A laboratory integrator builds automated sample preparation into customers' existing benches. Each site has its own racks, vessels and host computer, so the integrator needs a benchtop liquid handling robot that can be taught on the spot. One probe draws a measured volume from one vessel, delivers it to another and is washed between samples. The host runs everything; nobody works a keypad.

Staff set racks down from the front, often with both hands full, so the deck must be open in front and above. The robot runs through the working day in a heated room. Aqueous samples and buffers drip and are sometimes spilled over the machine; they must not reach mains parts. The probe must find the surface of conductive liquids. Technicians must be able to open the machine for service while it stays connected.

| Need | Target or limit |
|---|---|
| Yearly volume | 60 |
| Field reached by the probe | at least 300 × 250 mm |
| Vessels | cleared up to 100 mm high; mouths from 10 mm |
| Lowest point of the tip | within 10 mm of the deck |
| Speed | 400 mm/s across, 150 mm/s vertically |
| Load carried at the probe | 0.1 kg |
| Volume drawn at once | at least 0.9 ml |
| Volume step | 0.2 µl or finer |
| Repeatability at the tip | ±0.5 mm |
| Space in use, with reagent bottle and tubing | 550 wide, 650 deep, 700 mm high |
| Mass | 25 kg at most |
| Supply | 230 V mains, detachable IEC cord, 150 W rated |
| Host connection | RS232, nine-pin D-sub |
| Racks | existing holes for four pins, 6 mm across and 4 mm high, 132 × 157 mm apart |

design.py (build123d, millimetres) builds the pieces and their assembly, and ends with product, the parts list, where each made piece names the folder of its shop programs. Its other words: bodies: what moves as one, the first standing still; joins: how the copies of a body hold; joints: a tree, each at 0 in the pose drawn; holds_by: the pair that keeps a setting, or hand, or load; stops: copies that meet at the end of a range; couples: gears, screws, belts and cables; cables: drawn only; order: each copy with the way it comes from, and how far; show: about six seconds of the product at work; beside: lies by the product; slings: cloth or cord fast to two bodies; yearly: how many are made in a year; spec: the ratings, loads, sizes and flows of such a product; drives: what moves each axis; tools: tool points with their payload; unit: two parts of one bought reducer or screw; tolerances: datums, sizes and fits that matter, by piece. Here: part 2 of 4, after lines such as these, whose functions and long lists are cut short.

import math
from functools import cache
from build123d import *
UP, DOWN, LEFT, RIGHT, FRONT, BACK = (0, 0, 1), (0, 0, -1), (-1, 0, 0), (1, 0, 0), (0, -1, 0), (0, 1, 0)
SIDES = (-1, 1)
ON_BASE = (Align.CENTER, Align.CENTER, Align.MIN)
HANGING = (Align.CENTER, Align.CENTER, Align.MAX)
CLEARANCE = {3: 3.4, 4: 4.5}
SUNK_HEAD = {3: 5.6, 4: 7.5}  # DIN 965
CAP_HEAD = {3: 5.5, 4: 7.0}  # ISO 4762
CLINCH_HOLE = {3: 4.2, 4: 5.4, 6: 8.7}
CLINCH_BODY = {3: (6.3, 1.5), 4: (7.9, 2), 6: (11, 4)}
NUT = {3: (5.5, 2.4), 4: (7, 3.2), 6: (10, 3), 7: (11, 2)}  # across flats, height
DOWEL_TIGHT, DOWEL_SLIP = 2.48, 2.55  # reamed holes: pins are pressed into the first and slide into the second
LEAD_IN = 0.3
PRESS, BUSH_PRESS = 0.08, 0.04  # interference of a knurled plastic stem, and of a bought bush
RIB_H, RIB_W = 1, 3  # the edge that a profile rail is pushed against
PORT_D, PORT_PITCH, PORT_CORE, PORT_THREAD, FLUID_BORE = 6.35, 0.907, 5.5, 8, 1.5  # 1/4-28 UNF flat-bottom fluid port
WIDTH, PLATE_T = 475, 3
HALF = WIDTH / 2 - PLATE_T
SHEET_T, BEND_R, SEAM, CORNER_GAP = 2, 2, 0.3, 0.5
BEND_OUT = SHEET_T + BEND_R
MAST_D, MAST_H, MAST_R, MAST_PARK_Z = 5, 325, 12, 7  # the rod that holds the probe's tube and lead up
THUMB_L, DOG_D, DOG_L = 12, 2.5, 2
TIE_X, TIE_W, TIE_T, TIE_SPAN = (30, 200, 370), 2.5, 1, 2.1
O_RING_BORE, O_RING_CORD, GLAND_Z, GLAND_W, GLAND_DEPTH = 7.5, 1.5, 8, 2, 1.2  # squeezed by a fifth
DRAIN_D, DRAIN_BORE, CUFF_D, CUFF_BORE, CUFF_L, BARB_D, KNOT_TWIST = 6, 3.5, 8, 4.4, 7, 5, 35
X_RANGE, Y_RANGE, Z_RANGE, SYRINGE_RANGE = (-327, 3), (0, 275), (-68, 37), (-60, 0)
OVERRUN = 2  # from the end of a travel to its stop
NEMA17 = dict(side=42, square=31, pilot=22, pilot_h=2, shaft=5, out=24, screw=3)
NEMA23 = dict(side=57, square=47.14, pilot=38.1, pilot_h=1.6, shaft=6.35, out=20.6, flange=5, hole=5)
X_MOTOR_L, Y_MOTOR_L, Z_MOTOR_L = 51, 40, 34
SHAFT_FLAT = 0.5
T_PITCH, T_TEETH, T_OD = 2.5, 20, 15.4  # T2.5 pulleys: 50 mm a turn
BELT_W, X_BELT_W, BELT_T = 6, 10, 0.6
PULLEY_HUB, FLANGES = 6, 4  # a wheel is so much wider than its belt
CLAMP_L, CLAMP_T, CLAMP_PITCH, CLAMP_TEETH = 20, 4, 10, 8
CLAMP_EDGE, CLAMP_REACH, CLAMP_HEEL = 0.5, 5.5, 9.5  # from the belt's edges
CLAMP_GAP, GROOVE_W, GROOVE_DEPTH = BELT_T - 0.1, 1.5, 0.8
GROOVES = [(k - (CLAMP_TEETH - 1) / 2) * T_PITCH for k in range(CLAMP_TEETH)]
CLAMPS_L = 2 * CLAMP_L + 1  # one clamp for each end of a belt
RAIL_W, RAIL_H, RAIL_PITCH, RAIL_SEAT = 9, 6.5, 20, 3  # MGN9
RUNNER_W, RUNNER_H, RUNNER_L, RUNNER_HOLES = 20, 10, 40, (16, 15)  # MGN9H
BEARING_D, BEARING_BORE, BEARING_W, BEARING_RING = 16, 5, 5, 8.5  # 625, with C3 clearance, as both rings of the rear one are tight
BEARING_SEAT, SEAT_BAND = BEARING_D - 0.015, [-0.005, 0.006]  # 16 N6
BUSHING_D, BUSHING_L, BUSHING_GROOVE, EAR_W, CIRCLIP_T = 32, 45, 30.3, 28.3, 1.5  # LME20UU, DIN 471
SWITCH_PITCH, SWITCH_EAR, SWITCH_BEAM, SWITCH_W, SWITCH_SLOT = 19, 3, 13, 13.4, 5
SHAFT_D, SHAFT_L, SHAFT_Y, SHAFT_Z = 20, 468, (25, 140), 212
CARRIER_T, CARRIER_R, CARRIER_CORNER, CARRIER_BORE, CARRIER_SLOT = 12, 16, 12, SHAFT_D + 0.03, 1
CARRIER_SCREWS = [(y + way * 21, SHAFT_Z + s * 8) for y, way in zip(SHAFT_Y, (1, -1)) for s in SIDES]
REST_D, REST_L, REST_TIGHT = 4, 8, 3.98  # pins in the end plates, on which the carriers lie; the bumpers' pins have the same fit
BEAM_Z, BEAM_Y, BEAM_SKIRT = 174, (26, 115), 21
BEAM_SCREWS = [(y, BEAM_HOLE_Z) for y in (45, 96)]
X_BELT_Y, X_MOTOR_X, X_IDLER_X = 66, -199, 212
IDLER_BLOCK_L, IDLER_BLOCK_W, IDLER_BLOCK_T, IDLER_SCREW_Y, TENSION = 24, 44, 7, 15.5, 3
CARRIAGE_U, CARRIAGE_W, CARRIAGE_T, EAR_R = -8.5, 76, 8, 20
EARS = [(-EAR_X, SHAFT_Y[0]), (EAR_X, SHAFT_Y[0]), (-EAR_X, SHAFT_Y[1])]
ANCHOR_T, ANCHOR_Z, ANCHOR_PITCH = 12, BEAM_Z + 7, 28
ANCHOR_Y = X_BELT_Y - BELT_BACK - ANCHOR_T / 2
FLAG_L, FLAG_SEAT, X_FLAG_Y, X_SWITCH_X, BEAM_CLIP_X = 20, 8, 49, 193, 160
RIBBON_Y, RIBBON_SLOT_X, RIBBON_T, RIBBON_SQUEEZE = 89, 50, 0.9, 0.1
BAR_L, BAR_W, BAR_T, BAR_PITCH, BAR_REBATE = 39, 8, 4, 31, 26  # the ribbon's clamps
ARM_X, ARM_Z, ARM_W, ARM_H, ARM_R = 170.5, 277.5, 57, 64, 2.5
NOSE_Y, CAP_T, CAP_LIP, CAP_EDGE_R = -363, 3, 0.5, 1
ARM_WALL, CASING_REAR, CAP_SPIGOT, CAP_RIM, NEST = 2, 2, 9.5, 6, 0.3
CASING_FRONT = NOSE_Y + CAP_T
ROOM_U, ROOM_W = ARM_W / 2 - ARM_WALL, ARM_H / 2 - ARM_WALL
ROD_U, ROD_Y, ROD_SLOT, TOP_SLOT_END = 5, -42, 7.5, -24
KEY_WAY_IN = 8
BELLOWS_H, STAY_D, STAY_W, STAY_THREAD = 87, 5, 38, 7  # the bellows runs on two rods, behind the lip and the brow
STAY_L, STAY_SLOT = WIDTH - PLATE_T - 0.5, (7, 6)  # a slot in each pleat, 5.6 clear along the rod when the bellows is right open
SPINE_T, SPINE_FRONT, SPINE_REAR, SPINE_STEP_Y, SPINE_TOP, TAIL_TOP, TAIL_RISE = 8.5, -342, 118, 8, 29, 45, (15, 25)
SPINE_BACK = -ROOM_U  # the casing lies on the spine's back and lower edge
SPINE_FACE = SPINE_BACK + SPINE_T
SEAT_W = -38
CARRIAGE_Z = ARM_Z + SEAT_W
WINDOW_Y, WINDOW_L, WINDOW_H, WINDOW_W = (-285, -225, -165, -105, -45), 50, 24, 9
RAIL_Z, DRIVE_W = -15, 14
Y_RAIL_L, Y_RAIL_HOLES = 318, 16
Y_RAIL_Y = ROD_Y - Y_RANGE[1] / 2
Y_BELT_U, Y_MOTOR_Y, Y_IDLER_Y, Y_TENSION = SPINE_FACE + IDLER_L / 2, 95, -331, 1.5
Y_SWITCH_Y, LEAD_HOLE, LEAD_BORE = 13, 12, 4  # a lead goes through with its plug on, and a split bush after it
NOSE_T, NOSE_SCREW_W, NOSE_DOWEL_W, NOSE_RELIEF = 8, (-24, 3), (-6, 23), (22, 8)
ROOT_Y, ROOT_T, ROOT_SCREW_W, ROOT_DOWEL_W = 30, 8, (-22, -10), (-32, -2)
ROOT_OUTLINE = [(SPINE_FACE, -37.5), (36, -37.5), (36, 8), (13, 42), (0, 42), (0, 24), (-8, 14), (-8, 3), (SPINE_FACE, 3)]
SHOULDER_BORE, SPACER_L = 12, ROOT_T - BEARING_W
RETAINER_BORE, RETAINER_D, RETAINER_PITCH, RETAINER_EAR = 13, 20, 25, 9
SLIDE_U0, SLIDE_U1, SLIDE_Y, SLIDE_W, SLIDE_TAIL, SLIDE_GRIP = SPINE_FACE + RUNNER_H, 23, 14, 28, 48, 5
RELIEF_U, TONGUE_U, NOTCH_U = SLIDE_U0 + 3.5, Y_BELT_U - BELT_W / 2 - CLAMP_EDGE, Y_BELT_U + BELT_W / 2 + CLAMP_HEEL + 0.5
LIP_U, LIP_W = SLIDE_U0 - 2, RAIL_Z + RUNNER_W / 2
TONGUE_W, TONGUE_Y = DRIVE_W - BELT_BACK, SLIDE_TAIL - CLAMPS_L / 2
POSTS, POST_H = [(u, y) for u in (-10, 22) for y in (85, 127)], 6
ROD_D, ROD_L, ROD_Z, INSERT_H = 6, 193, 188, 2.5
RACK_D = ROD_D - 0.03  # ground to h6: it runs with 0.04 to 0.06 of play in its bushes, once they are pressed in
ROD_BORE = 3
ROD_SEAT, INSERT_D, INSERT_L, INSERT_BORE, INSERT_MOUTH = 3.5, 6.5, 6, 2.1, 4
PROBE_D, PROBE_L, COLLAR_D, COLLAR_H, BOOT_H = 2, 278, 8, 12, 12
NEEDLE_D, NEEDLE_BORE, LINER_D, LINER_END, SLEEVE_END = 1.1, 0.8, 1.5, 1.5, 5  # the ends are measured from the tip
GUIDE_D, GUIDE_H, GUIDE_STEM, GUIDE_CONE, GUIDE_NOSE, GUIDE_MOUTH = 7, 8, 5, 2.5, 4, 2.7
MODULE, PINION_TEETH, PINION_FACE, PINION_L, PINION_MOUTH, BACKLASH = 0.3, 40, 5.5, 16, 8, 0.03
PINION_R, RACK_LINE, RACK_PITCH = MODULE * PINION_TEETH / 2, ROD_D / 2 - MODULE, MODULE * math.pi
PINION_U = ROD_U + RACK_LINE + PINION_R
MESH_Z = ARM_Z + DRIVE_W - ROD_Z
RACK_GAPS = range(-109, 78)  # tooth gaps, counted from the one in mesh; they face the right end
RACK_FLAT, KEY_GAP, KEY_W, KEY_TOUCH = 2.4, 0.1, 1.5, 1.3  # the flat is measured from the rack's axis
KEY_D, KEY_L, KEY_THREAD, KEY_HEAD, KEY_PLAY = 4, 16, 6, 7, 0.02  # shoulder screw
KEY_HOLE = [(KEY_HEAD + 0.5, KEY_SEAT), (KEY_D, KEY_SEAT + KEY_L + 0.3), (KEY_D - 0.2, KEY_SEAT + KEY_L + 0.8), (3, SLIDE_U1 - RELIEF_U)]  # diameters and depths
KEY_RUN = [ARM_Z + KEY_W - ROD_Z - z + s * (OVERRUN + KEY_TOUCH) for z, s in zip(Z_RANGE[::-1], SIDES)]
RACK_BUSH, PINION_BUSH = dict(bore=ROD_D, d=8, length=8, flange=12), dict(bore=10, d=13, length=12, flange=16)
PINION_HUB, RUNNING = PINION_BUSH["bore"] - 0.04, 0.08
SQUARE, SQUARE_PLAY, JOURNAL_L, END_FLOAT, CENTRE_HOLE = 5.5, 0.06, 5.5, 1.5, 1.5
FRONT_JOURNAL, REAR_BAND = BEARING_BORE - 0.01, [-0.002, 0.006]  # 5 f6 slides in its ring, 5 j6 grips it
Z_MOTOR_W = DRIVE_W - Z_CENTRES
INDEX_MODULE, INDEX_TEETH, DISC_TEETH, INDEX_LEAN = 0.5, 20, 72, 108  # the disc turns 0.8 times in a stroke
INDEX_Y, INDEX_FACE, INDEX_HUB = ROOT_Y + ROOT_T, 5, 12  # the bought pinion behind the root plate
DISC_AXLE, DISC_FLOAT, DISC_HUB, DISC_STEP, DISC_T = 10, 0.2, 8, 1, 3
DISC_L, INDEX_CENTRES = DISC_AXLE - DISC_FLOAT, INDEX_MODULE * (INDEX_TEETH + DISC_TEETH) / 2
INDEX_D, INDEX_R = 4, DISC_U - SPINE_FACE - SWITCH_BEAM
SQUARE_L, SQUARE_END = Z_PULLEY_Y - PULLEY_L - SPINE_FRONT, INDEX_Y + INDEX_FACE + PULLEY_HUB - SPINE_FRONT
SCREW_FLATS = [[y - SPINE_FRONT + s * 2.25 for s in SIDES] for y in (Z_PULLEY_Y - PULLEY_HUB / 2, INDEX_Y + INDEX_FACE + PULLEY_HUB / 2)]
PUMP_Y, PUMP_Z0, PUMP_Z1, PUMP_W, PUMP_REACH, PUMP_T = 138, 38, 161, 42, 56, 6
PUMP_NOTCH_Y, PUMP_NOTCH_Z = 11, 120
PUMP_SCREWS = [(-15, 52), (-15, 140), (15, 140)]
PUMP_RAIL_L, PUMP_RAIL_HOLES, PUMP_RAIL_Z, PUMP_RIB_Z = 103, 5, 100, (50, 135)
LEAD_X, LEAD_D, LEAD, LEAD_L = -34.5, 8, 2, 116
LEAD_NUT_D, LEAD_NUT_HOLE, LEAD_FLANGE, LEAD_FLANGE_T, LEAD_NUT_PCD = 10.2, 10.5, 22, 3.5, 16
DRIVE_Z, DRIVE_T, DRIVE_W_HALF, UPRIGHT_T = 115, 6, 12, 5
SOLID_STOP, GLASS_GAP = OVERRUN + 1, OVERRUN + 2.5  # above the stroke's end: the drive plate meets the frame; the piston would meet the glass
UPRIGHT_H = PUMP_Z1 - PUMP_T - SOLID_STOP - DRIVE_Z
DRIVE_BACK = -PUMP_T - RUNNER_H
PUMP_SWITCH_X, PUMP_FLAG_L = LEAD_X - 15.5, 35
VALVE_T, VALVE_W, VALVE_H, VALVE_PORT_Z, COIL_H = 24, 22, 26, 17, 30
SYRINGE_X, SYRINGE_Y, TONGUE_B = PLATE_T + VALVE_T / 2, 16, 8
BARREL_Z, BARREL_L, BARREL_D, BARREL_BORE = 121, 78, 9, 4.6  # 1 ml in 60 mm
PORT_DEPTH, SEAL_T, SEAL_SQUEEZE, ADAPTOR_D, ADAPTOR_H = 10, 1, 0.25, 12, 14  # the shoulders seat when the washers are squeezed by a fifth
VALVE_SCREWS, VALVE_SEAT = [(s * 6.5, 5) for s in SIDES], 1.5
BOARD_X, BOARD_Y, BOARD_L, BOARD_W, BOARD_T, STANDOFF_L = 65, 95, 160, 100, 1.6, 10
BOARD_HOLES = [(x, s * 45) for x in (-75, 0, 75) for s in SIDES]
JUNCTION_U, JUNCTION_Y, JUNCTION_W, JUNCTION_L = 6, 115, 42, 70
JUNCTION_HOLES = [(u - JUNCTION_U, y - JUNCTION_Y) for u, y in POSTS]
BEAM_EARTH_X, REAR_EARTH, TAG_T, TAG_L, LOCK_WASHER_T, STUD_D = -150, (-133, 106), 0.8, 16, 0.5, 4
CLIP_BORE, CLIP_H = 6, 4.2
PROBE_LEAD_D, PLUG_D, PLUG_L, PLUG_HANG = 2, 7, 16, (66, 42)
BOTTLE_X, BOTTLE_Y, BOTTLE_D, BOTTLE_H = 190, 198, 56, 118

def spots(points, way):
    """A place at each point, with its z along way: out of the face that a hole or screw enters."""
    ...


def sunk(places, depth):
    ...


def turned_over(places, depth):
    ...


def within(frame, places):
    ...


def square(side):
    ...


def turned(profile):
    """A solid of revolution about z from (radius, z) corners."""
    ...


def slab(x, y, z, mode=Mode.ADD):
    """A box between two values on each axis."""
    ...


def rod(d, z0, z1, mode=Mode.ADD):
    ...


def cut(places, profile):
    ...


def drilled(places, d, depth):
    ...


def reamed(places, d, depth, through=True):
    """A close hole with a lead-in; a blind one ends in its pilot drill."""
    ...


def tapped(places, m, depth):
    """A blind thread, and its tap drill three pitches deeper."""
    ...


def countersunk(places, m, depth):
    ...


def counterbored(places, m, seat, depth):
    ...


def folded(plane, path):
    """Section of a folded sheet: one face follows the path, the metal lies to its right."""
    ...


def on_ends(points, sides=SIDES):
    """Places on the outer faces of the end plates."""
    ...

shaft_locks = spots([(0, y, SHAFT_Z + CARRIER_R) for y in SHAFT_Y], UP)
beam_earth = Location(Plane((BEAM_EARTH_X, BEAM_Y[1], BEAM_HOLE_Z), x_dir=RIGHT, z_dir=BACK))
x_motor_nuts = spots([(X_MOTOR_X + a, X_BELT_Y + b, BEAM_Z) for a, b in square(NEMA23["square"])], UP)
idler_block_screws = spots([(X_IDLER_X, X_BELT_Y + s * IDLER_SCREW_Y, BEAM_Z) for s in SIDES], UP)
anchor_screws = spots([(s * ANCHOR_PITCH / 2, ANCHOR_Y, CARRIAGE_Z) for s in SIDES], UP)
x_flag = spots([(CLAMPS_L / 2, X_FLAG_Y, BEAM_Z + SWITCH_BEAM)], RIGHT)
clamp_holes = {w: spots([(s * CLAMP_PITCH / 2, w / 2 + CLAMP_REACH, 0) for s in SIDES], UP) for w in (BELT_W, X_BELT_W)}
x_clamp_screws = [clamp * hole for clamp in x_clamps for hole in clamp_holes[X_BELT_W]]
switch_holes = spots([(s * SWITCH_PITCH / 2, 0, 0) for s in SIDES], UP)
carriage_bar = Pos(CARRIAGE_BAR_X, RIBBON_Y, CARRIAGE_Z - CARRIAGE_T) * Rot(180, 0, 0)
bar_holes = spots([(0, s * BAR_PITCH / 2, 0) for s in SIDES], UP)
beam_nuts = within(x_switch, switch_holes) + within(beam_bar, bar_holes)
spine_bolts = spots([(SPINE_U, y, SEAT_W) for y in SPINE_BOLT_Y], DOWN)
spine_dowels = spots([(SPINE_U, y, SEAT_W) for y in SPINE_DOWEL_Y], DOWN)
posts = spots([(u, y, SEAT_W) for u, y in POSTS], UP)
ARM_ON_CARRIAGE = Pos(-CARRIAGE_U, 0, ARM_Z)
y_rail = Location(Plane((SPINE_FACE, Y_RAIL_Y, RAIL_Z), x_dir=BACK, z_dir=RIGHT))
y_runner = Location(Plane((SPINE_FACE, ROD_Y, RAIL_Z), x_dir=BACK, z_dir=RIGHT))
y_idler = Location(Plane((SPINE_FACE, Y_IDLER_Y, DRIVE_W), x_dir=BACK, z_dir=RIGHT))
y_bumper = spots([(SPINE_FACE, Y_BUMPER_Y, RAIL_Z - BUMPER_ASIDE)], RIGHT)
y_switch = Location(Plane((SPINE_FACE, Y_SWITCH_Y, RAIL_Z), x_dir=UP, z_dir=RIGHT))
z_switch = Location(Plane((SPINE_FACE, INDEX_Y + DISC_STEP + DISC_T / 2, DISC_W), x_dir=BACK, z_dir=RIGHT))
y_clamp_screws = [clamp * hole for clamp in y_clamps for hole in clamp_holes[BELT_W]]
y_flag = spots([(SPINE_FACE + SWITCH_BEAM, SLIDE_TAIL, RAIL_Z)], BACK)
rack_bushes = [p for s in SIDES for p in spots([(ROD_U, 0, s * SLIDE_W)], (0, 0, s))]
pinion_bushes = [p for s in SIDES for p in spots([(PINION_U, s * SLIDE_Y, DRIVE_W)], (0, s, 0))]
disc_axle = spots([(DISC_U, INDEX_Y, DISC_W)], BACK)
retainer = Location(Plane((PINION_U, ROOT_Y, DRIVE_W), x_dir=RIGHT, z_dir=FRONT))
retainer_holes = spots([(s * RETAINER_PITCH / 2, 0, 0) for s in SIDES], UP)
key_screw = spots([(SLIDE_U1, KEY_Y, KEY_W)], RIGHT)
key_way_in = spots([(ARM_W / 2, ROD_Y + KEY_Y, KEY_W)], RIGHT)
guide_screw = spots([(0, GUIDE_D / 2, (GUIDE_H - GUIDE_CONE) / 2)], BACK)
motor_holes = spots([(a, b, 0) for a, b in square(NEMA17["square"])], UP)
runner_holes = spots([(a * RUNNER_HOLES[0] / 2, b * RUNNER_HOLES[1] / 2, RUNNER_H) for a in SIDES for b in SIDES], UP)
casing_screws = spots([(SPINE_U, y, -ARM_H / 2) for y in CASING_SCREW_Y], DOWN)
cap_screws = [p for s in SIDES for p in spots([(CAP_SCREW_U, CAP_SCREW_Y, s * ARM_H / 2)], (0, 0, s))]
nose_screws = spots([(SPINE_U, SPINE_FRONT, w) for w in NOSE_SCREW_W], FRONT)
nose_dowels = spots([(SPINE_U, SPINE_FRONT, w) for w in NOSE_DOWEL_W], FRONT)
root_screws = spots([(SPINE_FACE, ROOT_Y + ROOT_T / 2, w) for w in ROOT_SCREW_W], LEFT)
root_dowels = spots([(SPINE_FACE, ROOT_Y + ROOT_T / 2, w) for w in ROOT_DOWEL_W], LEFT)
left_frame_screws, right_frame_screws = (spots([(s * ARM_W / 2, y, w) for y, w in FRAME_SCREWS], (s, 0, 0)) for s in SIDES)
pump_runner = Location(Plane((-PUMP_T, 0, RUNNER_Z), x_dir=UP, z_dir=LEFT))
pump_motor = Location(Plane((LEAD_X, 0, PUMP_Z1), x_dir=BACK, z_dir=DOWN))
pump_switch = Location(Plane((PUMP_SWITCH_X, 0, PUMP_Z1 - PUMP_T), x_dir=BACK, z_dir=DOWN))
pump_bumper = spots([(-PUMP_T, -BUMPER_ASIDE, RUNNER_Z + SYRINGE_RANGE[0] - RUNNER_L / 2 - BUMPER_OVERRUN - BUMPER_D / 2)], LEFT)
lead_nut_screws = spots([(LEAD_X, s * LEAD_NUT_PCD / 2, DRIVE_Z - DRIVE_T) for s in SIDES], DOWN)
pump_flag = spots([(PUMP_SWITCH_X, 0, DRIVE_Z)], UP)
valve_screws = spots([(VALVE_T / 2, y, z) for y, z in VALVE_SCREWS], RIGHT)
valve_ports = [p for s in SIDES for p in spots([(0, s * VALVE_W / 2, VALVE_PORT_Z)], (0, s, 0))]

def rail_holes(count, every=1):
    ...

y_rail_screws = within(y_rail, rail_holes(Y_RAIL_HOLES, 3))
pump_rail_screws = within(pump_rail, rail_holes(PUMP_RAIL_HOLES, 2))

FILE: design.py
def make_bellows_rod():
    """Runs through every pleat of both bellows, so that they neither bow nor give way to a hand"""
    with BuildPart() as stay:
        rod(STAY_D, 0, STAY_L)
        chamfer(stay.edges().filter_by(GeomType.CIRCLE), 0.5)
        tapped(spots([(0, 0, 0)], DOWN), 3, STAY_THREAD)
    return stay.part


# ================================================================ X axis
def make_cross_beam():
    """Ties the end plates and carries the X drive and the ribbon"""
    (y0, y1), low = BEAM_Y, BEAM_Z - BEAM_SKIRT
    with BuildPart() as beam:
        extrude(folded(Plane.YZ, [(y0, low), (y0, BEAM_Z), (y1, BEAM_Z), (y1, low)]), amount=HALF - BEND_OUT, both=True)
        ends = [(-HALF, low), (-HALF, BEAM_Z), (HALF, BEAM_Z), (HALF, low)]
        extrude(folded(Plane.XZ.offset(-y0 - BEND_OUT), ends), amount=y1 - y0 - 2 * BEND_OUT, dir=BACK)
        with BuildSketch(Plane.XY.offset(BEAM_Z)):
            with Locations((RIBBON_SLOT_X, RIBBON_Y)):
                RectangleRounded(12, 32, 4)
        extrude(amount=-SHEET_T, mode=Mode.SUBTRACT)
        drilled(spots([(X_MOTOR_X, X_BELT_Y, BEAM_Z)], UP), NEMA23["pilot"] + 0.4, SHEET_T)  # NEMA 23
        drilled(x_motor_nuts + idler_block_screws + sunk(on_ends(BEAM_SCREWS), PLATE_T), CLINCH_HOLE[4], SHEET_T)
        drilled(beam_nuts, CLINCH_HOLE[3], SHEET_T)
        drilled([beam_earth], STUD_D, SHEET_T)
    return beam.part


def make_x_shaft():
    with BuildPart() as shaft:
        Cylinder(SHAFT_D / 2, SHAFT_L)
        chamfer(shaft.edges().filter_by(GeomType.CIRCLE), 1)
    return shaft.part


def make_shaft_carrier():
    """Seats one end of both shafts. The rear one finds its place in a slot, as the carriage sets it, and is then locked"""
    y0, y1, low, high = SHAFT_Y[0] - CARRIER_R, SHAFT_Y[1] + CARRIER_R, SHAFT_Z - CARRIER_R, SHAFT_Z + CARRIER_R
    with BuildPart() as carrier:
        with BuildSketch(Plane.YZ):
            Polygon((y0 + CARRIER_CORNER, low), (y1, low), (y1, high), (y0, high), (y0, low + CARRIER_CORNER), align=None)
            with Locations((SHAFT_Y[0], SHAFT_Z)):
                Circle(CARRIER_BORE / 2, mode=Mode.SUBTRACT)
            with Locations((SHAFT_Y[1], SHAFT_Z)):
                SlotCenterToCenter(CARRIER_SLOT, CARRIER_BORE, mode=Mode.SUBTRACT)
        extrude(amount=CARRIER_T / 2, both=True)
        drilled(spots([(CARRIER_T / 2, y, z) for y, z in CARRIER_SCREWS], RIGHT), 4, CARRIER_T)
        drilled(shaft_locks, 5, CARRIER_R)
    return carrier.part


def make_carriage():
    """A plate with three ears for the ball bushings"""
    under = CARRIAGE_Z - CARRIAGE_T
    with BuildPart() as carriage:
        slab((-CARRIAGE_W / 2, CARRIAGE_W / 2), (SHAFT_Y[0] - EAR_R, SHAFT_Y[1] + EAR_R), (under, CARRIAGE_Z))
        for x, y in EARS:
            slab((x - EAR_W / 2, x + EAR_W / 2), (y - EAR_R, y + EAR_R), (SHAFT_Z - EAR_R, under))
        reamed(spots([(-CARRIAGE_W / 2, y, SHAFT_Z) for y in SHAFT_Y], LEFT), BUSHING_D, CARRIAGE_W)
        counterbored(sunk(within(ARM_ON_CARRIAGE, spine_bolts), -CARRIAGE_T), 4, 4, CARRIAGE_T)
        reamed(turned_over(within(ARM_ON_CARRIAGE, spine_dowels), 0), DOWEL_TIGHT, CARRIAGE_T)
        counterbored(anchor_screws, 4, 4, CARRIAGE_T)
        tapped(within(ARM_ON_CARRIAGE, posts), 3, 5)
        drilled(within(carriage_bar, bar_holes), 3, CARRIAGE_T)
    return carriage.part


def make_ribbon_clamp():
    """Grips the ribbon at each end of its rolling loop"""
    with BuildPart() as bar:
        Box(BAR_W, BAR_L, BAR_T, align=ON_BASE)
        Box(BAR_W, BAR_REBATE, RIBBON_T - RIBBON_SQUEEZE, align=ON_BASE, mode=Mode.SUBTRACT)
        drilled(sunk(bar_holes, -BAR_T), CLEARANCE[3], BAR_T)
    return bar.part


def make_belt_anchor():
    """Hangs under the carriage and takes the ends of the X belt"""
    with BuildPart() as anchor:
        slab((-CLAMPS_L / 2, CLAMPS_L / 2), (ANCHOR_Y - ANCHOR_T / 2, ANCHOR_Y + ANCHOR_T / 2), (ANCHOR_Z, CARRIAGE_Z - CARRIAGE_T))
        tapped(sunk(anchor_screws, CARRIAGE_T), 4, 9)
        drilled(x_clamp_screws, 3, ANCHOR_T)
        reamed(x_flag, DOWEL_TIGHT, FLAG_SEAT, through=False)
    return anchor.part


def belt_clamp(width):
    """Its grooves take the teeth at one end of a T2.5 belt; the heel seats when the belt is squeezed"""
    edge = width / 2 + CLAMP_EDGE
    with BuildPart() as clamp:
        slab((-CLAMP_L / 2, CLAMP_L / 2), (-edge, width / 2 + CLAMP_HEEL), (0, CLAMP_T))
        slab((-CLAMP_L / 2, CLAMP_L / 2), (-edge, edge + 1), (0, CLAMP_GAP), Mode.SUBTRACT)
        with BuildSketch(Plane.XY.offset(CLAMP_GAP)) as grooves:
            with Locations(*[(x, 0) for x in GROOVES]):
                SlotCenterToCenter(2 * edge, GROOVE_W, rotation=90)
        extrude(grooves.sketch, amount=GROOVE_DEPTH, mode=Mode.SUBTRACT)
        drilled(sunk(clamp_holes[width], -CLAMP_T), CLEARANCE[3], CLAMP_T)
    return clamp.part


def make_belt_clamp():
    return belt_clamp(BELT_W)


def make_wide_belt_clamp():
    return belt_clamp(X_BELT_W)


def make_idler_block():
    """Slides on its two screws to tension the X belt"""
    with BuildPart() as block:
        with BuildSketch():
            RectangleRounded(IDLER_BLOCK_L, IDLER_BLOCK_W, 3)
            with Locations(*[(0, s * IDLER_SCREW_Y) for s in SIDES]):
                SlotCenterToCenter(2 * TENSION, CLEARANCE[4], mode=Mode.SUBTRACT)
            Circle(2, mode=Mode.SUBTRACT)
        extrude(amount=IDLER_BLOCK_T)
    return block.part


# ================================================================ arm
def make_spine():
    """The arm's beam: rail, belt and switches on its right face, the Y motor on its tail"""
    with BuildPart() as spine:
        with BuildSketch(Plane.YZ.offset(SPINE_BACK)) as outline:
            Polygon((SPINE_FRONT, -ROOM_W), (SPINE_STEP_Y, -ROOM_W), (SPINE_STEP_Y, SEAT_W), (SPINE_REAR, SEAT_W), (SPINE_REAR, TAIL_TOP),
                    (TAIL_RISE[1], TAIL_TOP), (TAIL_RISE[0], SPINE_TOP), (SPINE_FRONT, SPINE_TOP), align=None)
            fillet([outline.vertices().sort_by_distance(p)[0] for p in ((SPINE_STEP_Y, -ROOM_W), (TAIL_RISE[0], SPINE_TOP))], 5.5)
            with Locations(*[(y, WINDOW_W) for y in WINDOW_Y]):
                RectangleRounded(WINDOW_L, WINDOW_H, 6, mode=Mode.SUBTRACT)
            with Locations((Y_MOTOR_Y, DRIVE_W)):  # NEMA 17, in slots that tension the belt
                SlotCenterToCenter(2 * Y_TENSION, NEMA17["pilot"] + 0.2, mode=Mode.SUBTRACT)
                with Locations(*square(NEMA17["square"])):
                    SlotCenterToCenter(2 * Y_TENSION, CLEARANCE[3], mode=Mode.SUBTRACT)
        extrude(amount=SPINE_T, dir=RIGHT)
        with Locations(y_rail * Pos(0, (RAIL_W + RIB_W) / 2, 0)):  # sets the rail parallel to the square shaft
            Box(Y_RAIL_L, RIB_W, RIB_H, align=ON_BASE)
        drilled(y_rail_screws + within(y_switch, switch_holes) + within(z_switch, switch_holes), 3, SPINE_T)
        reamed(y_bumper, REST_TIGHT, SPINE_T)
        drilled(sunk(left_frame_screws, ARM_WALL), 3, SPINE_T)
        drilled([y_idler], 4, SPINE_T)
        drilled([y_switch, z_switch], LEAD_HOLE, SPINE_T)
        drilled(sunk(root_screws, -SPINE_T), CLEARANCE[4], SPINE_T)
        reamed(turned_over(root_dowels, 0), DOWEL_TIGHT, SPINE_T)
        tapped(spine_bolts, 4, 9)
        reamed(spine_dowels, DOWEL_SLIP, 6, through=False)
        tapped(sunk(casing_screws, ARM_WALL), 3, 7)
        tapped(nose_screws, 3, 8)
        reamed(nose_dowels, DOWEL_SLIP, 6, through=False)
    return spine.part


def bearing_seat(place, through):
    """Seat of a 625 bearing, with a shoulder for its outer ring."""
    r, shoulder = BEARING_SEAT / 2, SHOULDER_BORE / 2
    cut([place], [(r + LEAD_IN, 0), (r, -LEAD_IN), (r, -BEARING_W), (shoulder, -BEARING_W), (shoulder, -through), (0, -through)])


def make_nose_block():
    """Carries the front end of the square shaft and centres the casing"""
    u, w, (relief_u, relief_w) = ROOM_U - NEST, ROOM_W - NEST, NOSE_RELIEF
    with BuildPart() as block:
        with BuildSketch(Plane.XZ.offset(-SPINE_FRONT)) as outline:  # the casing's clinch nuts pass its right corners
            Polygon((-u, -w), (relief_u, -w), (u, -relief_w), (u, relief_w), (relief_u, w), (-u, w), align=None)
            fillet(outline.vertices().filter_by(lambda v: v.X < u - 1), 2)
        extrude(amount=NOSE_T, dir=FRONT)
        bearing_seat(spots([(PINION_U, SPINE_FRONT, DRIVE_W)], BACK)[0], NOSE_T)
        counterbored(sunk(nose_screws, -NOSE_T), 3, 3, NOSE_T)
        reamed(turned_over(nose_dowels, 0), DOWEL_TIGHT, NOSE_T)
    return block.part


def make_root_plate():
    """Carries the rear end of the square shaft, the Z motor and the index disc"""
    with BuildPart() as plate:
        with BuildSketch(Plane.XZ.offset(-ROOT_Y)) as outline:
            Polygon(*ROOT_OUTLINE, align=None)
            fillet(outline.vertices().filter_by(lambda v: v.X > SPINE_FACE + 1), 3.5)
            with Locations((PINION_U, Z_MOTOR_W)):  # NEMA 17, in slots that tension the belt
                SlotCenterToCenter(1.5, NEMA17["pilot"] + 0.2, rotation=90, mode=Mode.SUBTRACT)
                with Locations(*square(NEMA17["square"])):
                    SlotCenterToCenter(1.5, CLEARANCE[3], rotation=90, mode=Mode.SUBTRACT)
        extrude(amount=ROOT_T, dir=BACK)
        bearing_seat(retainer, ROOT_T)
        drilled(disc_axle + within(retainer, retainer_holes), 3, ROOT_T)
        tapped(root_screws, 4, 9)
        reamed(root_dowels, DOWEL_SLIP, 6, through=False)
    return plate.part


def make_bearing_retainer():
    """Holds the rear bearing's outer ring against its shoulder"""
    with BuildPart() as plate:
        with BuildSketch():
            Circle(RETAINER_D / 2)
            SlotCenterToCenter(RETAINER_PITCH, RETAINER_EAR)
            Circle(RETAINER_BORE / 2, mode=Mode.SUBTRACT)
        extrude(amount=SHEET_T)
        drilled(sunk(retainer_holes, -SHEET_T), CLEARANCE[3], SHEET_T)
    return plate.part


def make_arm_casing():
    with BuildPart() as casing:
        with BuildSketch(Plane.XZ.offset(-CASING_FRONT)):
            RectangleRounded(ARM_W, ARM_H, ARM_R)
            RectangleRounded(2 * ROOM_U, 2 * ROOM_W, ARM_R - ARM_WALL, mode=Mode.SUBTRACT)
        extrude(amount=CASING_REAR - CASING_FRONT, dir=BACK)
        with BuildSketch():
            with Locations((ROD_U, Y_RAIL_Y)):
                SlotCenterToCenter(Y_RANGE[1] + 2 * OVERRUN + 2, ROD_SLOT, rotation=90)
        extrude(amount=ARM_H, dir=DOWN, mode=Mode.SUBTRACT)
        with BuildSketch():  # the upper slot runs out at the cap
            with Locations((ROD_U, CASING_FRONT)):
                SlotOverall(2 * (TOP_SLOT_END - CASING_FRONT), ROD_SLOT, rotation=90)
        extrude(amount=ARM_H, mode=Mode.SUBTRACT)
        countersunk(casing_screws + cap_screws, 3, ARM_WALL)
        drilled(left_frame_screws, CLEARANCE[3], ARM_WALL)
        drilled(right_frame_screws, CLINCH_HOLE[3], ARM_WALL)
        drilled(key_way_in, KEY_WAY_IN, ARM_WALL)  # way in for the rack's key screw
    return casing.part


def make_arm_cap():
    with BuildPart() as cap:
        with BuildSketch(Plane.XZ.offset(-CASING_FRONT)):
            RectangleRounded(ARM_W + 2 * CAP_LIP, ARM_H + 2 * CAP_LIP, ARM_R)
        extrude(amount=CAP_T, dir=FRONT)
        fillet(cap.edges().group_by(Axis.Y)[0], CAP_EDGE_R)
        with BuildSketch(Plane.XZ.offset(-CASING_FRONT)):
            RectangleRounded(2 * ROOM_U - 0.4, 2 * ROOM_W - 0.2, 2)
            RectangleRounded(2 * ROOM_U - 8, 2 * (ROOM_W - CAP_RIM), 6, mode=Mode.SUBTRACT)
        extrude(amount=CAP_SPIGOT, dir=BACK)
        drilled(sunk(cap_screws, ARM_WALL), 3, CAP_RIM)
    return cap.part


def make_y_slide():
    """Its lip lies on the rail's block and keeps the rack upright; holds the bushes of rack and pinion and the ends of the Y belt"""
    length, tongue = (-SLIDE_Y, SLIDE_Y), (SLIDE_TAIL - CLAMPS_L, SLIDE_TAIL)
    with BuildPart() as slide:
        slab((SLIDE_U0, SLIDE_U1), length, (-SLIDE_W, SLIDE_W))
        slab((SLIDE_U0, RELIEF_U), length, (LIP_W, SLIDE_W), Mode.SUBTRACT)
        slab((LIP_U, RELIEF_U), length, (LIP_W, LIP_W + RIB_W))
        slab((SLIDE_U0, NOTCH_U), tongue, (-SLIDE_W, TONGUE_W))
        slab((TONGUE_U, SLIDE_U0), tongue, (LIP_W, TONGUE_W))
        with BuildSketch(Plane.YZ.offset(RELIEF_U)):
            with Locations((tongue[0] - 2, TONGUE_W)):
                RectangleRounded(40, 40, 2.2, align=Align.MIN)
        extrude(amount=NOTCH_U - RELIEF_U, mode=Mode.SUBTRACT)
        reamed(rack_bushes, RACK_BUSH["d"], SLIDE_W)
        reamed(pinion_bushes, PINION_BUSH["d"], SLIDE_Y)
        heads = sunk(within(Pos(0, -ROD_Y, 0) * y_runner, runner_holes), SLIDE_U0 - SLIDE_U1)
        counterbored(heads, 3, SLIDE_U1 - SLIDE_U0 - SLIDE_GRIP, SLIDE_U1 - SLIDE_U0)
        tapped(y_clamp_screws, 3, 7)
        for d, depth in KEY_HOLE:
            drilled(key_screw, d, depth)
        reamed(y_flag, DOWEL_TIGHT, FLAG_SEAT, through=False)
    return slide.part


def gear_outline(module, teeth):
    """Involute teeth of 20 degrees, one of them on +x."""
    pitch = module * teeth / 2
    base, root, tip = pitch * math.cos(math.radians(20)), pitch - 1.25 * module, pitch + module

    def involute(r):
        a = math.acos(min(base / r, 1))
        return math.tan(a) - a

    def flank(r, side, k):
        a = 2 * math.pi * k / teeth + side * ((math.pi * module / 2 - BACKLASH) / (2 * pitch) + involute(pitch) - involute(r))
        return r * math.cos(a), r * math.sin(a)

    with BuildSketch() as gear:
        with BuildLine():
            for k in range(teeth):
                ThreePointArc(*[flank(r, -1, k) for r in (root, pitch, tip)])
                Line(flank(tip, -1, k), flank(tip, 1, k))
                ThreePointArc(*[flank(r, 1, k) for r in (tip, pitch, root)])
                Line(flank(root, 1, k), flank(root, -1, k + 1))
        make_face()
    return gear.sketch


def make_pinion():
    """Slides along the square shaft and drives the rack"""
    with BuildPart() as pinion:
        Cylinder(PINION_HUB / 2, PINION_L)
        chamfer(pinion.edges().filter_by(GeomType.CIRCLE), LEAD_IN)
        extrude(gear_outline(MODULE, PINION_TEETH), amount=PINION_FACE / 2, both=True)
        cut([p for s in SIDES for p in spots([(0, 0, s * PINION_L / 2)], (0, 0, s))], [(PINION_MOUTH / 2, 0), (0, -PINION_MOUTH / 2)])
        Box(SQUARE + SQUARE_PLAY, SQUARE + SQUARE_PLAY, PINION_L, mode=Mode.SUBTRACT)
    return pinion.part


def make_square_shaft():
    """Brings the Z drive along the arm. The rear bearing locates it and it floats in the front one, from which z runs rearward"""
    r, front = BEARING_BORE / 2, FRONT_JOURNAL / 2
    with BuildPart() as shaft:
        rod(FRONT_JOURNAL, -JOURNAL_L, SQUARE_L)
        rod(BEARING_BORE, SQUARE_L, SQUARE_END)
        ends = shaft.edges().filter_by(GeomType.CIRCLE).sort_by(Axis.Z)
        chamfer([ends[0], ends[-1]], LEAD_IN)
        slab((-SQUARE / 2, SQUARE / 2), (-SQUARE / 2, SQUARE / 2), (END_FLOAT, SQUARE_L))
        add(turned([(front, END_FLOAT), (2 * front, END_FLOAT), (2 * front, END_FLOAT + front)]), mode=Mode.SUBTRACT)  # leads into the pinion
        cut(spots([(0, 0, SQUARE_END)], UP), [(CENTRE_HOLE / 2, 0), (0, -CENTRE_HOLE / 2)])
        for flat in SCREW_FLATS:  # for the set screws of pulley and index pinion
            slab((r - SHAFT_FLAT, SQUARE), (-SQUARE, SQUARE), flat, Mode.SUBTRACT)
    return shaft.part


def make_index_disc():
    """Geared down from the square shaft, so that its hole passes the switch once in the stroke and marks the home of Z"""
    with BuildPart() as disc:
        rod(DISC_HUB, 0, DISC_L)
        extrude(Pos(0, 0, DISC_STEP) * gear_outline(INDEX_MODULE, DISC_TEETH), amount=DISC_T)
        rod(KEY_D + RUNNING, 0, DISC_L, Mode.SUBTRACT)
        drilled(spots([(INDEX_R, 0, DISC_STEP + DISC_T)], UP), INDEX_D, DISC_T)
    return disc.part

def make_z_rack():
    """The teeth run out at the lower end, which is fed in first."""
    slope, depth = math.tan(math.radians(20)), 1.25 * MODULE
    half = (RACK_PITCH / 2 + BACKLASH) / 2
    with BuildPart() as rack:
        rod(RACK_D, 0, ROD_L)
        chamfer(rack.edges().filter_by(GeomType.CIRCLE), 0.2)
        rod(ROD_BORE, 0, ROD_L, Mode.SUBTRACT)
        drilled(spots([(0, 0, 0)], DOWN) + spots([(0, 0, ROD_L)], UP), ROD_SEAT, INSERT_L + 0.5)  # reamed for the insert and the probe guide
        with BuildSketch(Plane.XZ):
            with Locations(*[(RACK_LINE, MESH_Z + k * RACK_PITCH) for k in RACK_GAPS]):
                Polygon((-depth, depth * slope - half), (depth, -half - depth * slope), (depth, half + depth * slope), (-depth, half - depth * slope), align=None)
        extrude(amount=ROD_D, both=True, mode=Mode.SUBTRACT)
        slab((-ROD_D, ROD_D), (RACK_FLAT, ROD_D), KEY_RUN, Mode.SUBTRACT)  # the key screw runs on this flat and stops at its ends
    return rack.part


def make_rack_insert():
    """The probe drops through it until its collar stops on it."""
    stem = (ROD_SEAT + PRESS) / 2
    return turned([(INSERT_BORE / 2, -INSERT_L), (stem - LEAD_IN, -INSERT_L), (stem, LEAD_IN - INSERT_L), (stem, 0), (INSERT_D / 2, 0),
                   (INSERT_D / 2, INSERT_H - 0.6), (INSERT_D / 2 - 0.6, INSERT_H), (INSERT_MOUTH / 2, INSERT_H),
                   (INSERT_BORE / 2, INSERT_H - (INSERT_MOUTH - INSERT_BORE) / 2)])


def make_probe_guide():
    """For work it is slid up the probe into the rack's foot and locked by its screw, so that the rack lies between it and the collar"""
    r, stem, bore = GUIDE_D / 2, (ROD_SEAT - 0.05) / 2, (PROBE_D + 0.05) / 2
    with BuildPart() as guide:
        add(turned([(bore, GUIDE_MOUTH / 2 - bore - GUIDE_STEM), (GUIDE_MOUTH / 2, -GUIDE_STEM), (stem - 0.2, -GUIDE_STEM), (stem, 0.2 - GUIDE_STEM), (stem, 0),
                    (r, 0), (r, GUIDE_H - GUIDE_CONE), (GUIDE_NOSE / 2, GUIDE_H), (bore, GUIDE_H)]))
        drilled(guide_screw, 2, r)
    return guide.part


# ================================================================ syringe pump
def make_pump_frame():
    """The seats of rail and motor are milled square to each other, out of a thicker angle"""
    with BuildPart() as frame:
        with BuildSketch(Plane.YZ):
            Polygon((-PUMP_W / 2, PUMP_Z0), (PUMP_NOTCH_Y, PUMP_Z0), (PUMP_NOTCH_Y, PUMP_NOTCH_Z), (PUMP_W / 2, PUMP_NOTCH_Z),
                    (PUMP_W / 2, PUMP_Z1 - PUMP_T), (-PUMP_W / 2, PUMP_Z1 - PUMP_T), align=None)
        extrude(amount=PUMP_T, dir=LEFT)
        slab((-PUMP_T - RIB_H, -PUMP_T), (RAIL_W / 2, RAIL_W / 2 + RIB_W), PUMP_RIB_Z)
        slab((-PUMP_T - RIB_H, -PUMP_T), (-PUMP_W / 2, PUMP_W / 2), (PUMP_Z1 - PUMP_T - 2, PUMP_Z1 - PUMP_T))  # the cutter keeps clear of the short leg
        drilled(pump_rail_screws, 3, PUMP_T)
        reamed(pump_bumper, REST_TIGHT, PUMP_T)
        drilled(spots([(0, y, z) for y, z in PUMP_SCREWS], RIGHT), 4, PUMP_T)
        slab((-PUMP_REACH, 0), (-PUMP_W / 2, PUMP_W / 2), (PUMP_Z1 - PUMP_T, PUMP_Z1))
        drilled(sunk([pump_motor], -PUMP_T), NEMA17["pilot"] + 0.2, PUMP_T)  # NEMA 17
        drilled(sunk(within(pump_motor, motor_holes), -PUMP_T), CLEARANCE[3], PUMP_T)
        drilled(within(pump_switch, switch_holes), 3, PUMP_T)
    return frame.part


def make_drive_plate():
    """Carries the lead nut; its tongue reaches through the end plate to the piston, and its upright is the solid stop"""
    y0, y1, tail = SYRINGE_Y - TONGUE_B / 2, SYRINGE_Y + TONGUE_B / 2, PUMP_SWITCH_X - 4
    with BuildPart() as plate:
        with BuildSketch(Plane.XY.offset(DRIVE_Z)) as outline:
            Polygon((tail, -3), (LEAD_X - 5, -DRIVE_W_HALF), (DRIVE_BACK, -DRIVE_W_HALF), (DRIVE_BACK, y0), (SYRINGE_X + 5, y0), (SYRINGE_X + 5, y1),
                    (LEAD_X + 7, y1), (tail, 3), align=None)
            fillet(outline.vertices().group_by(Axis.X)[-1], 3)
        extrude(amount=DRIVE_T, dir=DOWN)
        slab((DRIVE_BACK - UPRIGHT_T, DRIVE_BACK), (-DRIVE_W_HALF, DRIVE_W_HALF - 1), (DRIVE_Z, DRIVE_Z + UPRIGHT_H))
        drilled(sunk(within(pump_runner, runner_holes), -UPRIGHT_T), CLEARANCE[3], UPRIGHT_T)
        drilled(spots([(LEAD_X, 0, DRIVE_Z)], UP), LEAD_NUT_HOLE, DRIVE_T)
        drilled(lead_nut_screws, 3, DRIVE_T)
        drilled(spots([(SYRINGE_X, SYRINGE_Y, DRIVE_Z)], UP), CLEARANCE[3], DRIVE_T)
        reamed(pump_flag, DOWEL_TIGHT, DRIVE_T)
    return plate.part


def port(depth):
    """Profile of a 1/4-28 port, from its mouth to its flat floor."""
    return [(PORT_D / 2, 0), (PORT_D / 2, -PORT_THREAD), (PORT_CORE / 2, -PORT_THREAD), (PORT_CORE / 2, -depth), (0, -depth)]


def nipple(z):
    """Profile of a 1/4-28 nipple that rises from z to its sealing face."""
    end = z + PORT_DEPTH - SEAL_T
    return [(2.5, z), (2.5, z + 1.5), (PORT_D / 2, z + 1.5), (PORT_D / 2, end - 2.2), (2.6, end - 1.6), (2.6, end)]


def make_syringe_adaptor():
    with BuildPart() as adaptor:
        add(turned([(0, 0), (ADAPTOR_D / 2 - 0.5, 0), (ADAPTOR_D / 2, 0.5), (ADAPTOR_D / 2, ADAPTOR_H), *nipple(ADAPTOR_H),
                    (0, nipple(ADAPTOR_H)[-1][1])]))
        cut(spots([(0, 0, 0)], DOWN), port(PORT_DEPTH))
        rod(FLUID_BORE, 0, 2 * ADAPTOR_H, Mode.SUBTRACT)
    return adaptor.part


# ================================================================ boards
def board(length, width, holes):
    with BuildPart() as bare:
        with BuildSketch():
            RectangleRounded(length, width, 2)
            with Locations(*holes):
                Circle(1.6, mode=Mode.SUBTRACT)
        extrude(amount=BOARD_T)
    return bare.part


def make_controller_board():
    """Microcontroller, four stepper drivers, RS232, valve switch and level detector"""
    return board(BOARD_L, BOARD_W, BOARD_HOLES)


def make_junction_board():
    """Splits the ribbon among the motors and switches on the carriage"""
    return board(JUNCTION_W, JUNCTION_L, JUNCTION_HOLES)


# ================================================================ bought parts
def hexagon(flats, z0, z1, mode=Mode.ADD):
    with BuildSketch(Plane.XY.offset(z0)) as section:
        RegularPolygon(flats / 2, 6, major_radius=False)
    extrude(section.sketch, amount=z1 - z0, mode=mode)


def shank(m, length):
    return [(0, -length), (0.38 * m, -length), (m / 2, 0.12 * m - length)]


def cross_recess(m, top):
    for turn in (0, 90):
        with Locations(Pos(0, 0, top) * Rot(0, 0, turn)):
            Box(1.05 * m, 0.22 * m, 0.3 * m, align=HANGING, mode=Mode.SUBTRACT)


@cache
def cap_screw(m, length):
    r = CAP_HEAD[m] / 2
    with BuildPart() as screw:
        add(turned([*shank(m, length), (m / 2, 0), (r, 0), (r, 0.9 * m), (r - 0.08 * m, m), (0, m)]))
        hexagon(m / 2 + 1, 0.45 * m, m, Mode.SUBTRACT)
    return screw.part


@cache
def sunk_screw(m, length):
    r = SUNK_HEAD[m] / 2
    with BuildPart() as screw:
        add(turned([*shank(m, length), (m / 2, m / 2 - r), (r, 0), (0, 0)]))
        cross_recess(m, 0)
    return screw.part


@cache
def button_screw(m, length):
    r, h = 0.95 * m, 0.55 * m
    with BuildPart() as screw:
        add(turned([*shank(m, length), (m / 2, 0), (r, 0), (r, 0.15 * h), (0.9 * r, 0.4 * h), (0.68 * r, 0.75 * h), (0.41 * r, h), (0, h)]))
        hexagon(m / 2 + 0.5, 0.3 * h, h, Mode.SUBTRACT)
    return screw.part


@cache
def set_screw(m, length):
    with BuildPart() as screw:
        add(turned([*shank(m, length), (m / 2, 0), (0, 0)]))
        hexagon(m / 2, -m / 2, 0, Mode.SUBTRACT)
    return screw.part


def shoulder_screw(length):
    r = (KEY_D - KEY_PLAY) / 2
    with BuildPart() as screw:
        add(turned([*shank(3, length + KEY_THREAD), (1.5, -length), (r, -length), (r, 0), (KEY_HEAD / 2, 0), (KEY_HEAD / 2, 3), (0, 3)]))
        hexagon(2, 1, 3, Mode.SUBTRACT)
    return screw.part


def flanged_bush(bore, d, length, flange):
    """Its flange lies on z = 0."""
    r, inner, end = (d + BUSH_PRESS) / 2, bore / 2 + 0.025, 1 - length
    return turned([(inner, 1 - LEAD_IN), (inner + LEAD_IN, 1), (flange / 2, 1), (flange / 2, 0), (r, 0), (r, end + 0.4), (r - 0.4, end), (inner, end)])


@cache
def nut(m):
    flats, height = NUT[m]
    with BuildPart() as part:
        hexagon(flats, 0, height)
        rod(m, 0, height, Mode.SUBTRACT)
    return part.part


@cache
def ring(bore, d, height):
    return turned([(bore / 2, 0), (d / 2, 0), (d / 2, height), (bore / 2, height)])


@cache
def clinch_nut(m):
    d, h = CLINCH_BODY[m]
    return turned([(m / 2, -0.9), (CLINCH_HOLE[m] / 2, -0.9), (CLINCH_HOLE[m] / 2, 0), (d / 2, 0), (d / 2, h), (m / 2, h)])


@cache
def dowel(d, length):
    c = d / 10
    return turned([(0, 0), (d / 2 - c, 0), (d / 2, c), (d / 2, length - c), (d / 2 - c, length), (0, length)])


def make_foot():
    with BuildPart() as foot:
        add(turned([(0, 0), (12.5, 0), (12.5, 5), (9, 7), (3, 7), (3, 25), (0, 25)]))
        hexagon(10, 7, 10)
    return foot.part


def make_board_post():
    with BuildPart() as post:
        hexagon(5.5, 0, POST_H)
        rod(3, -4, 0)
        rod(3, 1, POST_H, Mode.SUBTRACT)
    return post.part


def stator(size, length):
    """A stepper's body behind its face at z = 0, with its lead socket on -x."""
    side, shaft = size["side"], size["shaft"]
    with BuildPart() as motor:
        for z0, z1, corner in ((0, -8, 3), (-8, 9 - length, 5.5), (9 - length, -length, 3)):
            with BuildSketch(Plane.XY.offset(z0)) as section:
                Rectangle(side, side)
                chamfer(section.vertices(), corner)
            extrude(amount=z1 - z0)
        rod(size["pilot"], 0, size["pilot_h"])
        slab((-side / 2 - 5, -side / 2), (-8, 8), (1 - length, 8 - length))
        rod(shaft + 0.1, 3 - length, size["pilot_h"], Mode.SUBTRACT)
        holes = spots([(a, b, 0) for a, b in square(size["square"])], UP)
        if "flange" in size:  # plain holes, with the corners cut away behind the flange
            drilled(holes, size["hole"], size["flange"])
            with BuildSketch(Plane.XY.offset(-size["flange"])) as corners:
                with Locations(*square(side)):
                    RectangleRounded(side - size["square"] + 9, side - size["square"] + 9, 4.5)
            extrude(corners.sketch, amount=-length, mode=Mode.SUBTRACT)
        else:
            drilled(holes, size["screw"], size["screw"] + 1.5)
    return motor.part


def rotor(size, length):
    with BuildPart() as shaft:
        rod(size["shaft"], 3.1 - length, size["out"])
        slab((size["shaft"] / 2 - SHAFT_FLAT, size["shaft"]), (-5, 5), (size["pilot_h"] + 1, size["out"]), Mode.SUBTRACT)
    return shaft.part


def toothed(od, teeth, pitch, z0, z1):
    with BuildSketch(Plane.XY.offset(z0)) as section:
        Circle(od / 2)
        with PolarLocations(od / 2 - 0.08 * pitch, teeth):
            Circle(0.28 * pitch, mode=Mode.SUBTRACT)
    extrude(section.sketch, amount=z1 - z0)


def hub_d(od):
    return min(od + 3, 16)


def pulley(od, teeth, pitch, bore, width=BELT_W):
    """Hub from z = 0, with a set screw on +x; flanged teeth above it."""
    length = PULLEY_HUB + width + FLANGES
    with BuildPart() as wheel:
        rod(hub_d(od), 0, PULLEY_HUB)
        rod(od + 4, PULLEY_HUB, PULLEY_HUB + 1)
        toothed(od, teeth, pitch, PULLEY_HUB + 1, length - 1)
        rod(od + 4, length - 1, length)
        rod(bore, 0, length, Mode.SUBTRACT)
        drilled(spots([(hub_d(od) / 2, 0, PULLEY_HUB / 2)], RIGHT), 3, hub_d(od) / 2)
    return wheel.part


def pulley_screw(bore):
    return spots([(bore / 2 - SHAFT_FLAT + 4, 0, PULLEY_HUB / 2)], RIGHT)[0]


def idler(length):
    with BuildPart() as wheel:
        rod(T_OD + 4, 0.5, 1.3)
        toothed(T_OD, T_TEETH, T_PITCH, 1.3, length - 1.3)
        rod(T_OD + 4, length - 1.3, length - 0.5)
        rod(8.1, 0, length, Mode.SUBTRACT)
    return wheel.part


def make_index_pinion():
    """Hub from z = 0, with a set screw on +x; teeth above it."""
    with BuildPart() as wheel:
        rod(INDEX_HUB, 0, PULLEY_HUB)
        extrude(Pos(0, 0, PULLEY_HUB) * gear_outline(INDEX_MODULE, INDEX_TEETH), amount=INDEX_FACE)
        rod(BEARING_BORE, 0, PULLEY_HUB + INDEX_FACE, Mode.SUBTRACT)
        drilled(spots([(INDEX_HUB / 2, 0, PULLEY_HUB / 2)], RIGHT), 3, INDEX_HUB / 2)
    return wheel.part


def belt(centres, od0, od1, width=BELT_W):
    def loop(r0, r1):
        lean = math.asin((r0 - r1) / centres)
        a, b = Vector(r0 * math.sin(lean), r0 * math.cos(lean)), Vector(centres + r1 * math.sin(lean), r1 * math.cos(lean))
        with BuildSketch() as face:
            with BuildLine():
                Line(a, b)
                ThreePointArc(b, (centres + r1, 0), (b.X, -b.Y))
                Line((b.X, -b.Y), (a.X, -a.Y))
                ThreePointArc((a.X, -a.Y), (-r0, 0), a)
            make_face()
        return face.sketch

    with BuildPart() as band:
        extrude(loop(od0 / 2 + BELT_T, od1 / 2 + BELT_T), amount=width / 2, both=True)
        extrude(loop(od0 / 2, od1 / 2), amount=width, both=True, mode=Mode.SUBTRACT)
    return band.part


def rail_section(grow):
    with BuildSketch(Plane.YZ) as section:
        Rectangle(RAIL_W + 2 * grow, RAIL_H + grow, align=(Align.CENTER, Align.MIN))
        with Locations(*[(s * RAIL_W / 2, 4.5) for s in SIDES]):
            Circle(0.9 - grow, mode=Mode.SUBTRACT)
    return section.sketch


def rail(length, holes):
    with BuildPart() as part:
        extrude(rail_section(0), amount=length / 2, both=True)
        counterbored(sunk(rail_holes(holes), -RAIL_H), 3, RAIL_H - RAIL_SEAT, RAIL_H)
    return part.part


def make_runner():
    with BuildPart() as block:
        slab((-RUNNER_L / 2, RUNNER_L / 2), (-RUNNER_W / 2 + 0.3, RUNNER_W / 2 - 0.3), (2, RUNNER_H - 0.3))
        slab((-15, 15), (-RUNNER_W / 2, RUNNER_W / 2), (2, RUNNER_H))
        extrude(rail_section(0.03), amount=RUNNER_L, both=True, mode=Mode.SUBTRACT)
        drilled(runner_holes, 3, 3.6)
    return block.part


def make_ball_bushing():
    r, g, a, b = BUSHING_D / 2, BUSHING_GROOVE / 2, EAR_W / 2, EAR_W / 2 + CIRCLIP_T + 0.1
    half = [(r, a), (g, a), (g, b), (r, b), (r, BUSHING_L / 2 - 0.5), (r - 0.5, BUSHING_L / 2), (SHAFT_D / 2 + 0.02, BUSHING_L / 2)]
    return turned(half + [(x, -z) for x, z in half[::-1]])


def make_circlip():
    with BuildPart() as clip:
        with BuildSketch():
            with Locations((-0.8, 0)):
                Circle(BUSHING_GROOVE / 2 + 2.4)
            with Locations(*[(BUSHING_GROOVE / 2 + 1.7, s * 3.5) for s in SIDES]):
                Circle(2.4)
                Circle(1, mode=Mode.SUBTRACT)
            Circle(BUSHING_GROOVE / 2, mode=Mode.SUBTRACT)
            Rectangle(20, 2.4, align=(Align.MIN, Align.CENTER), mode=Mode.SUBTRACT)
        extrude(amount=CIRCLIP_T)
    return clip.part


def make_optical_switch():
    with BuildPart() as switch:
        with BuildSketch():
            SlotOverall(SWITCH_PITCH + 6, 6)
        extrude(amount=SWITCH_EAR)
        slab((-SWITCH_W / 2, SWITCH_W / 2), (-3, 3), (0, SWITCH_BEAM + 2.5))
        slab((-SWITCH_SLOT / 2, SWITCH_SLOT / 2), (-3, 3), (5, SWITCH_BEAM + 2.5), Mode.SUBTRACT)
        drilled(sunk(switch_holes, -SWITCH_EAR), CLEARANCE[3], SWITCH_EAR)
    return switch.part


def make_lead_screw():
    with BuildPart() as screw:
        rod(NEMA17["shaft"], 3.1 - Y_MOTOR_L, 2.5)
        rod(LEAD_D, 2.5, LEAD_L)
    return screw.part


def make_lead_nut():
    with BuildPart() as part:
        rod(LEAD_FLANGE, -LEAD_FLANGE_T, 0)
        rod(LEAD_NUT_D, -LEAD_FLANGE_T - 1.5, 10)
        rod(LEAD_D + 0.1, -10, 10, Mode.SUBTRACT)
        with PolarLocations(LEAD_NUT_PCD / 2, 4):
            Cylinder(CLEARANCE[3] / 2, 2 * LEAD_FLANGE_T, mode=Mode.SUBTRACT)
    return part.part


def make_syringe_barrel():
    r, end = BARREL_D / 2, nipple(BARREL_L)[-1][1]
    return turned([(BARREL_BORE / 2, 0), (r + 1, 0), (r + 1, 6), (r, 6), (r, BARREL_L - 8), (r + 1, BARREL_L - 8), (r + 1, BARREL_L),
                   *nipple(BARREL_L), (0.6, end), (0.6, BARREL_L - 1), (BARREL_BORE / 2, BARREL_L - 1)])


def make_syringe_piston():
    tip, r = BARREL_Z + BARREL_L - 1 - GLASS_GAP - DRIVE_Z, BARREL_BORE / 2 - 0.01
    return turned([(0, -14), (1.5, -14), (1.5, 0), (3.5, 0), (3.5, 2), (1.5, 2), (1.5, tip - 6), (r, tip - 6), (r, tip), (0, tip)])


def make_valve():
    with BuildPart() as valve:
        Box(VALVE_T, VALVE_W, VALVE_H, align=ON_BASE)
        rod(VALVE_W - 2, VALVE_H, VALVE_H + COIL_H)
        fillet(valve.edges().sort_by(Axis.Z)[-1], 1.5)
        cut(spots([(0, 0, 0)], DOWN) + valve_ports, port(PORT_DEPTH))
        rod(FLUID_BORE, 0, VALVE_PORT_Z, Mode.SUBTRACT)
        drilled(valve_ports[:1], 1.6, VALVE_W)
        counterbored(valve_screws, 3, VALVE_SEAT, VALVE_T)
    return valve.part


def make_tube_fitting():
    """Flanged-tube nut, seated on the port's floor at z = 0."""
    with BuildPart() as fitting:
        add(turned([(0.8, 0), (2.6, 0), (2.6, 2.2), (PORT_D / 2, 2.6), (PORT_D / 2, 12), (0.8, 12)]))
        hexagon(8, 12, 18)
        rod(1.6, 0, 18, Mode.SUBTRACT)
    return fitting.part


def make_probe():
    """A PTFE liner parts the needle from the sleeve, its second electrode. It hangs behind the housing; for work it drops through the rack"""
    with BuildPart() as probe:
        rod(COLLAR_D, 0, COLLAR_H)
        with Locations((0, 0, COLLAR_H)):  # the boot that takes the pull of tube and lead
            Cone(COLLAR_D / 2 - 0.5, COLLAR_D / 2 - 1.5, BOOT_H, align=ON_BASE)
        for d, end in ((PROBE_D, SLEEVE_END), (LINER_D, LINER_END), (NEEDLE_D, 0)):
            rod(d, end - PROBE_L, 0)
        rod(NEEDLE_BORE, -PROBE_L, COLLAR_H + BOOT_H, Mode.SUBTRACT)
    return probe.part


def make_probe_plug():
    """Angled, so that its lead leaves along the panel, away from the probe's field. The lead enters at z = 0."""
    with BuildPart() as plug:
        add(turned([(0, 0), (PLUG_D / 2 - 1, 0), (PLUG_D / 2, 4), (PLUG_D / 2, PLUG_L), (0, PLUG_L)]))
        with Locations(Pos(0, 0, PLUG_L - PLUG_D / 2 - 0.5) * Rot(0, 90, 0)):
            add(turned([(0, 0), (2.5, 0), (2.5, 5), (0.95, 5), (0.95, 13), (0, 13)]))
    return plug.part


def make_cable_tie():
    """Drawn tight round the support rod, which runs along z, and the tube and lead that lie on its +x side."""
    with BuildPart() as tie:
        with BuildSketch():
            with Locations((0, MAST_D / 2 + 2)):
                Rectangle(4, 4)
            with Locations((TIE_SPAN / 2, 0)):
                SlotCenterToCenter(TIE_SPAN, MAST_D + 2 * TIE_T)
                SlotCenterToCenter(TIE_SPAN, MAST_D, mode=Mode.SUBTRACT)
        extrude(amount=TIE_W / 2, both=True)
    return tie.part


def make_thumb_screw():
    return turned([(0, -THUMB_L), (DOG_D / 2, -THUMB_L), (DOG_D / 2, DOG_L - THUMB_L), (2, DOG_L - THUMB_L + 0.5), (2, 0), (4, 0), (4, 6), (8, 6), (8, 9.5), (0, 9.5)])


def make_lock_nut():
    with BuildPart() as part:
        add(nut(3))
        add(turned([(1.5, NUT[3][1]), (2.6, NUT[3][1]), (2.2, 4), (1.5, 4)]))
    return part.part


def make_jack_post():
    with BuildPart() as post:
        hexagon(4.8, 0, 4.3)
        rod(3, -5, 0)
        rod(2.85, 0.8, 4.3, Mode.SUBTRACT)
    return post.part


def make_cable_clip():
    """The leads pass through it along x."""
    with BuildPart() as clip:
        Box(12, 12, CLIP_H - CLIP_BORE / 2 - 0.1, align=ON_BASE)
        with BuildSketch(Plane.YZ):
            with Locations((0, CLIP_H)):
                Circle(CLIP_BORE / 2 + 1)
                Circle(CLIP_BORE / 2, mode=Mode.SUBTRACT)
        extrude(amount=2.5, both=True)
    return clip.part


def make_o_ring():
    with BuildPart() as seal:
        Torus((O_RING_BORE + O_RING_CORD) / 2, O_RING_CORD / 2)
    return seal.part


def make_blanking_plug():
    r = KEY_WAY_IN / 2
    return turned([(0, -ARM_WALL - 1.2), (r - 0.3, -ARM_WALL - 1.2), (r + 0.5, -ARM_WALL), (r, -ARM_WALL), (r, 0), (r + 1.5, 0), (r + 1, 0.6), (0, 0.6)])


def make_bottle():
    r = BOTTLE_D / 2
    with BuildPart() as bottle:
        add(turned([(0, 0), (r - 3, 0), (r, 3), (r, BOTTLE_H - 30), (14, BOTTLE_H - 16), (16, BOTTLE_H - 16), (16, BOTTLE_H), (2, BOTTLE_H), (2, BOTTLE_H - 2),
                    (12.5, BOTTLE_H - 2), (12.5, BOTTLE_H - 17), (r - 1.2, BOTTLE_H - 31), (r - 1.2, 3.5), (r - 3.5, 1.2), (0, 1.2)]))
    return bottle.part


def make_hose_barb():
    return turned([(1.5, -5.5), (3, -5.5), (3, 0), (4, 0), (4, 1), (BARB_D / 2, 1), (BARB_D / 2, 4.5), (BARB_D / 2 + 0.2, 4.5), (BARB_D / 2 - 0.4, 6.5), (1.5, 6.5)])
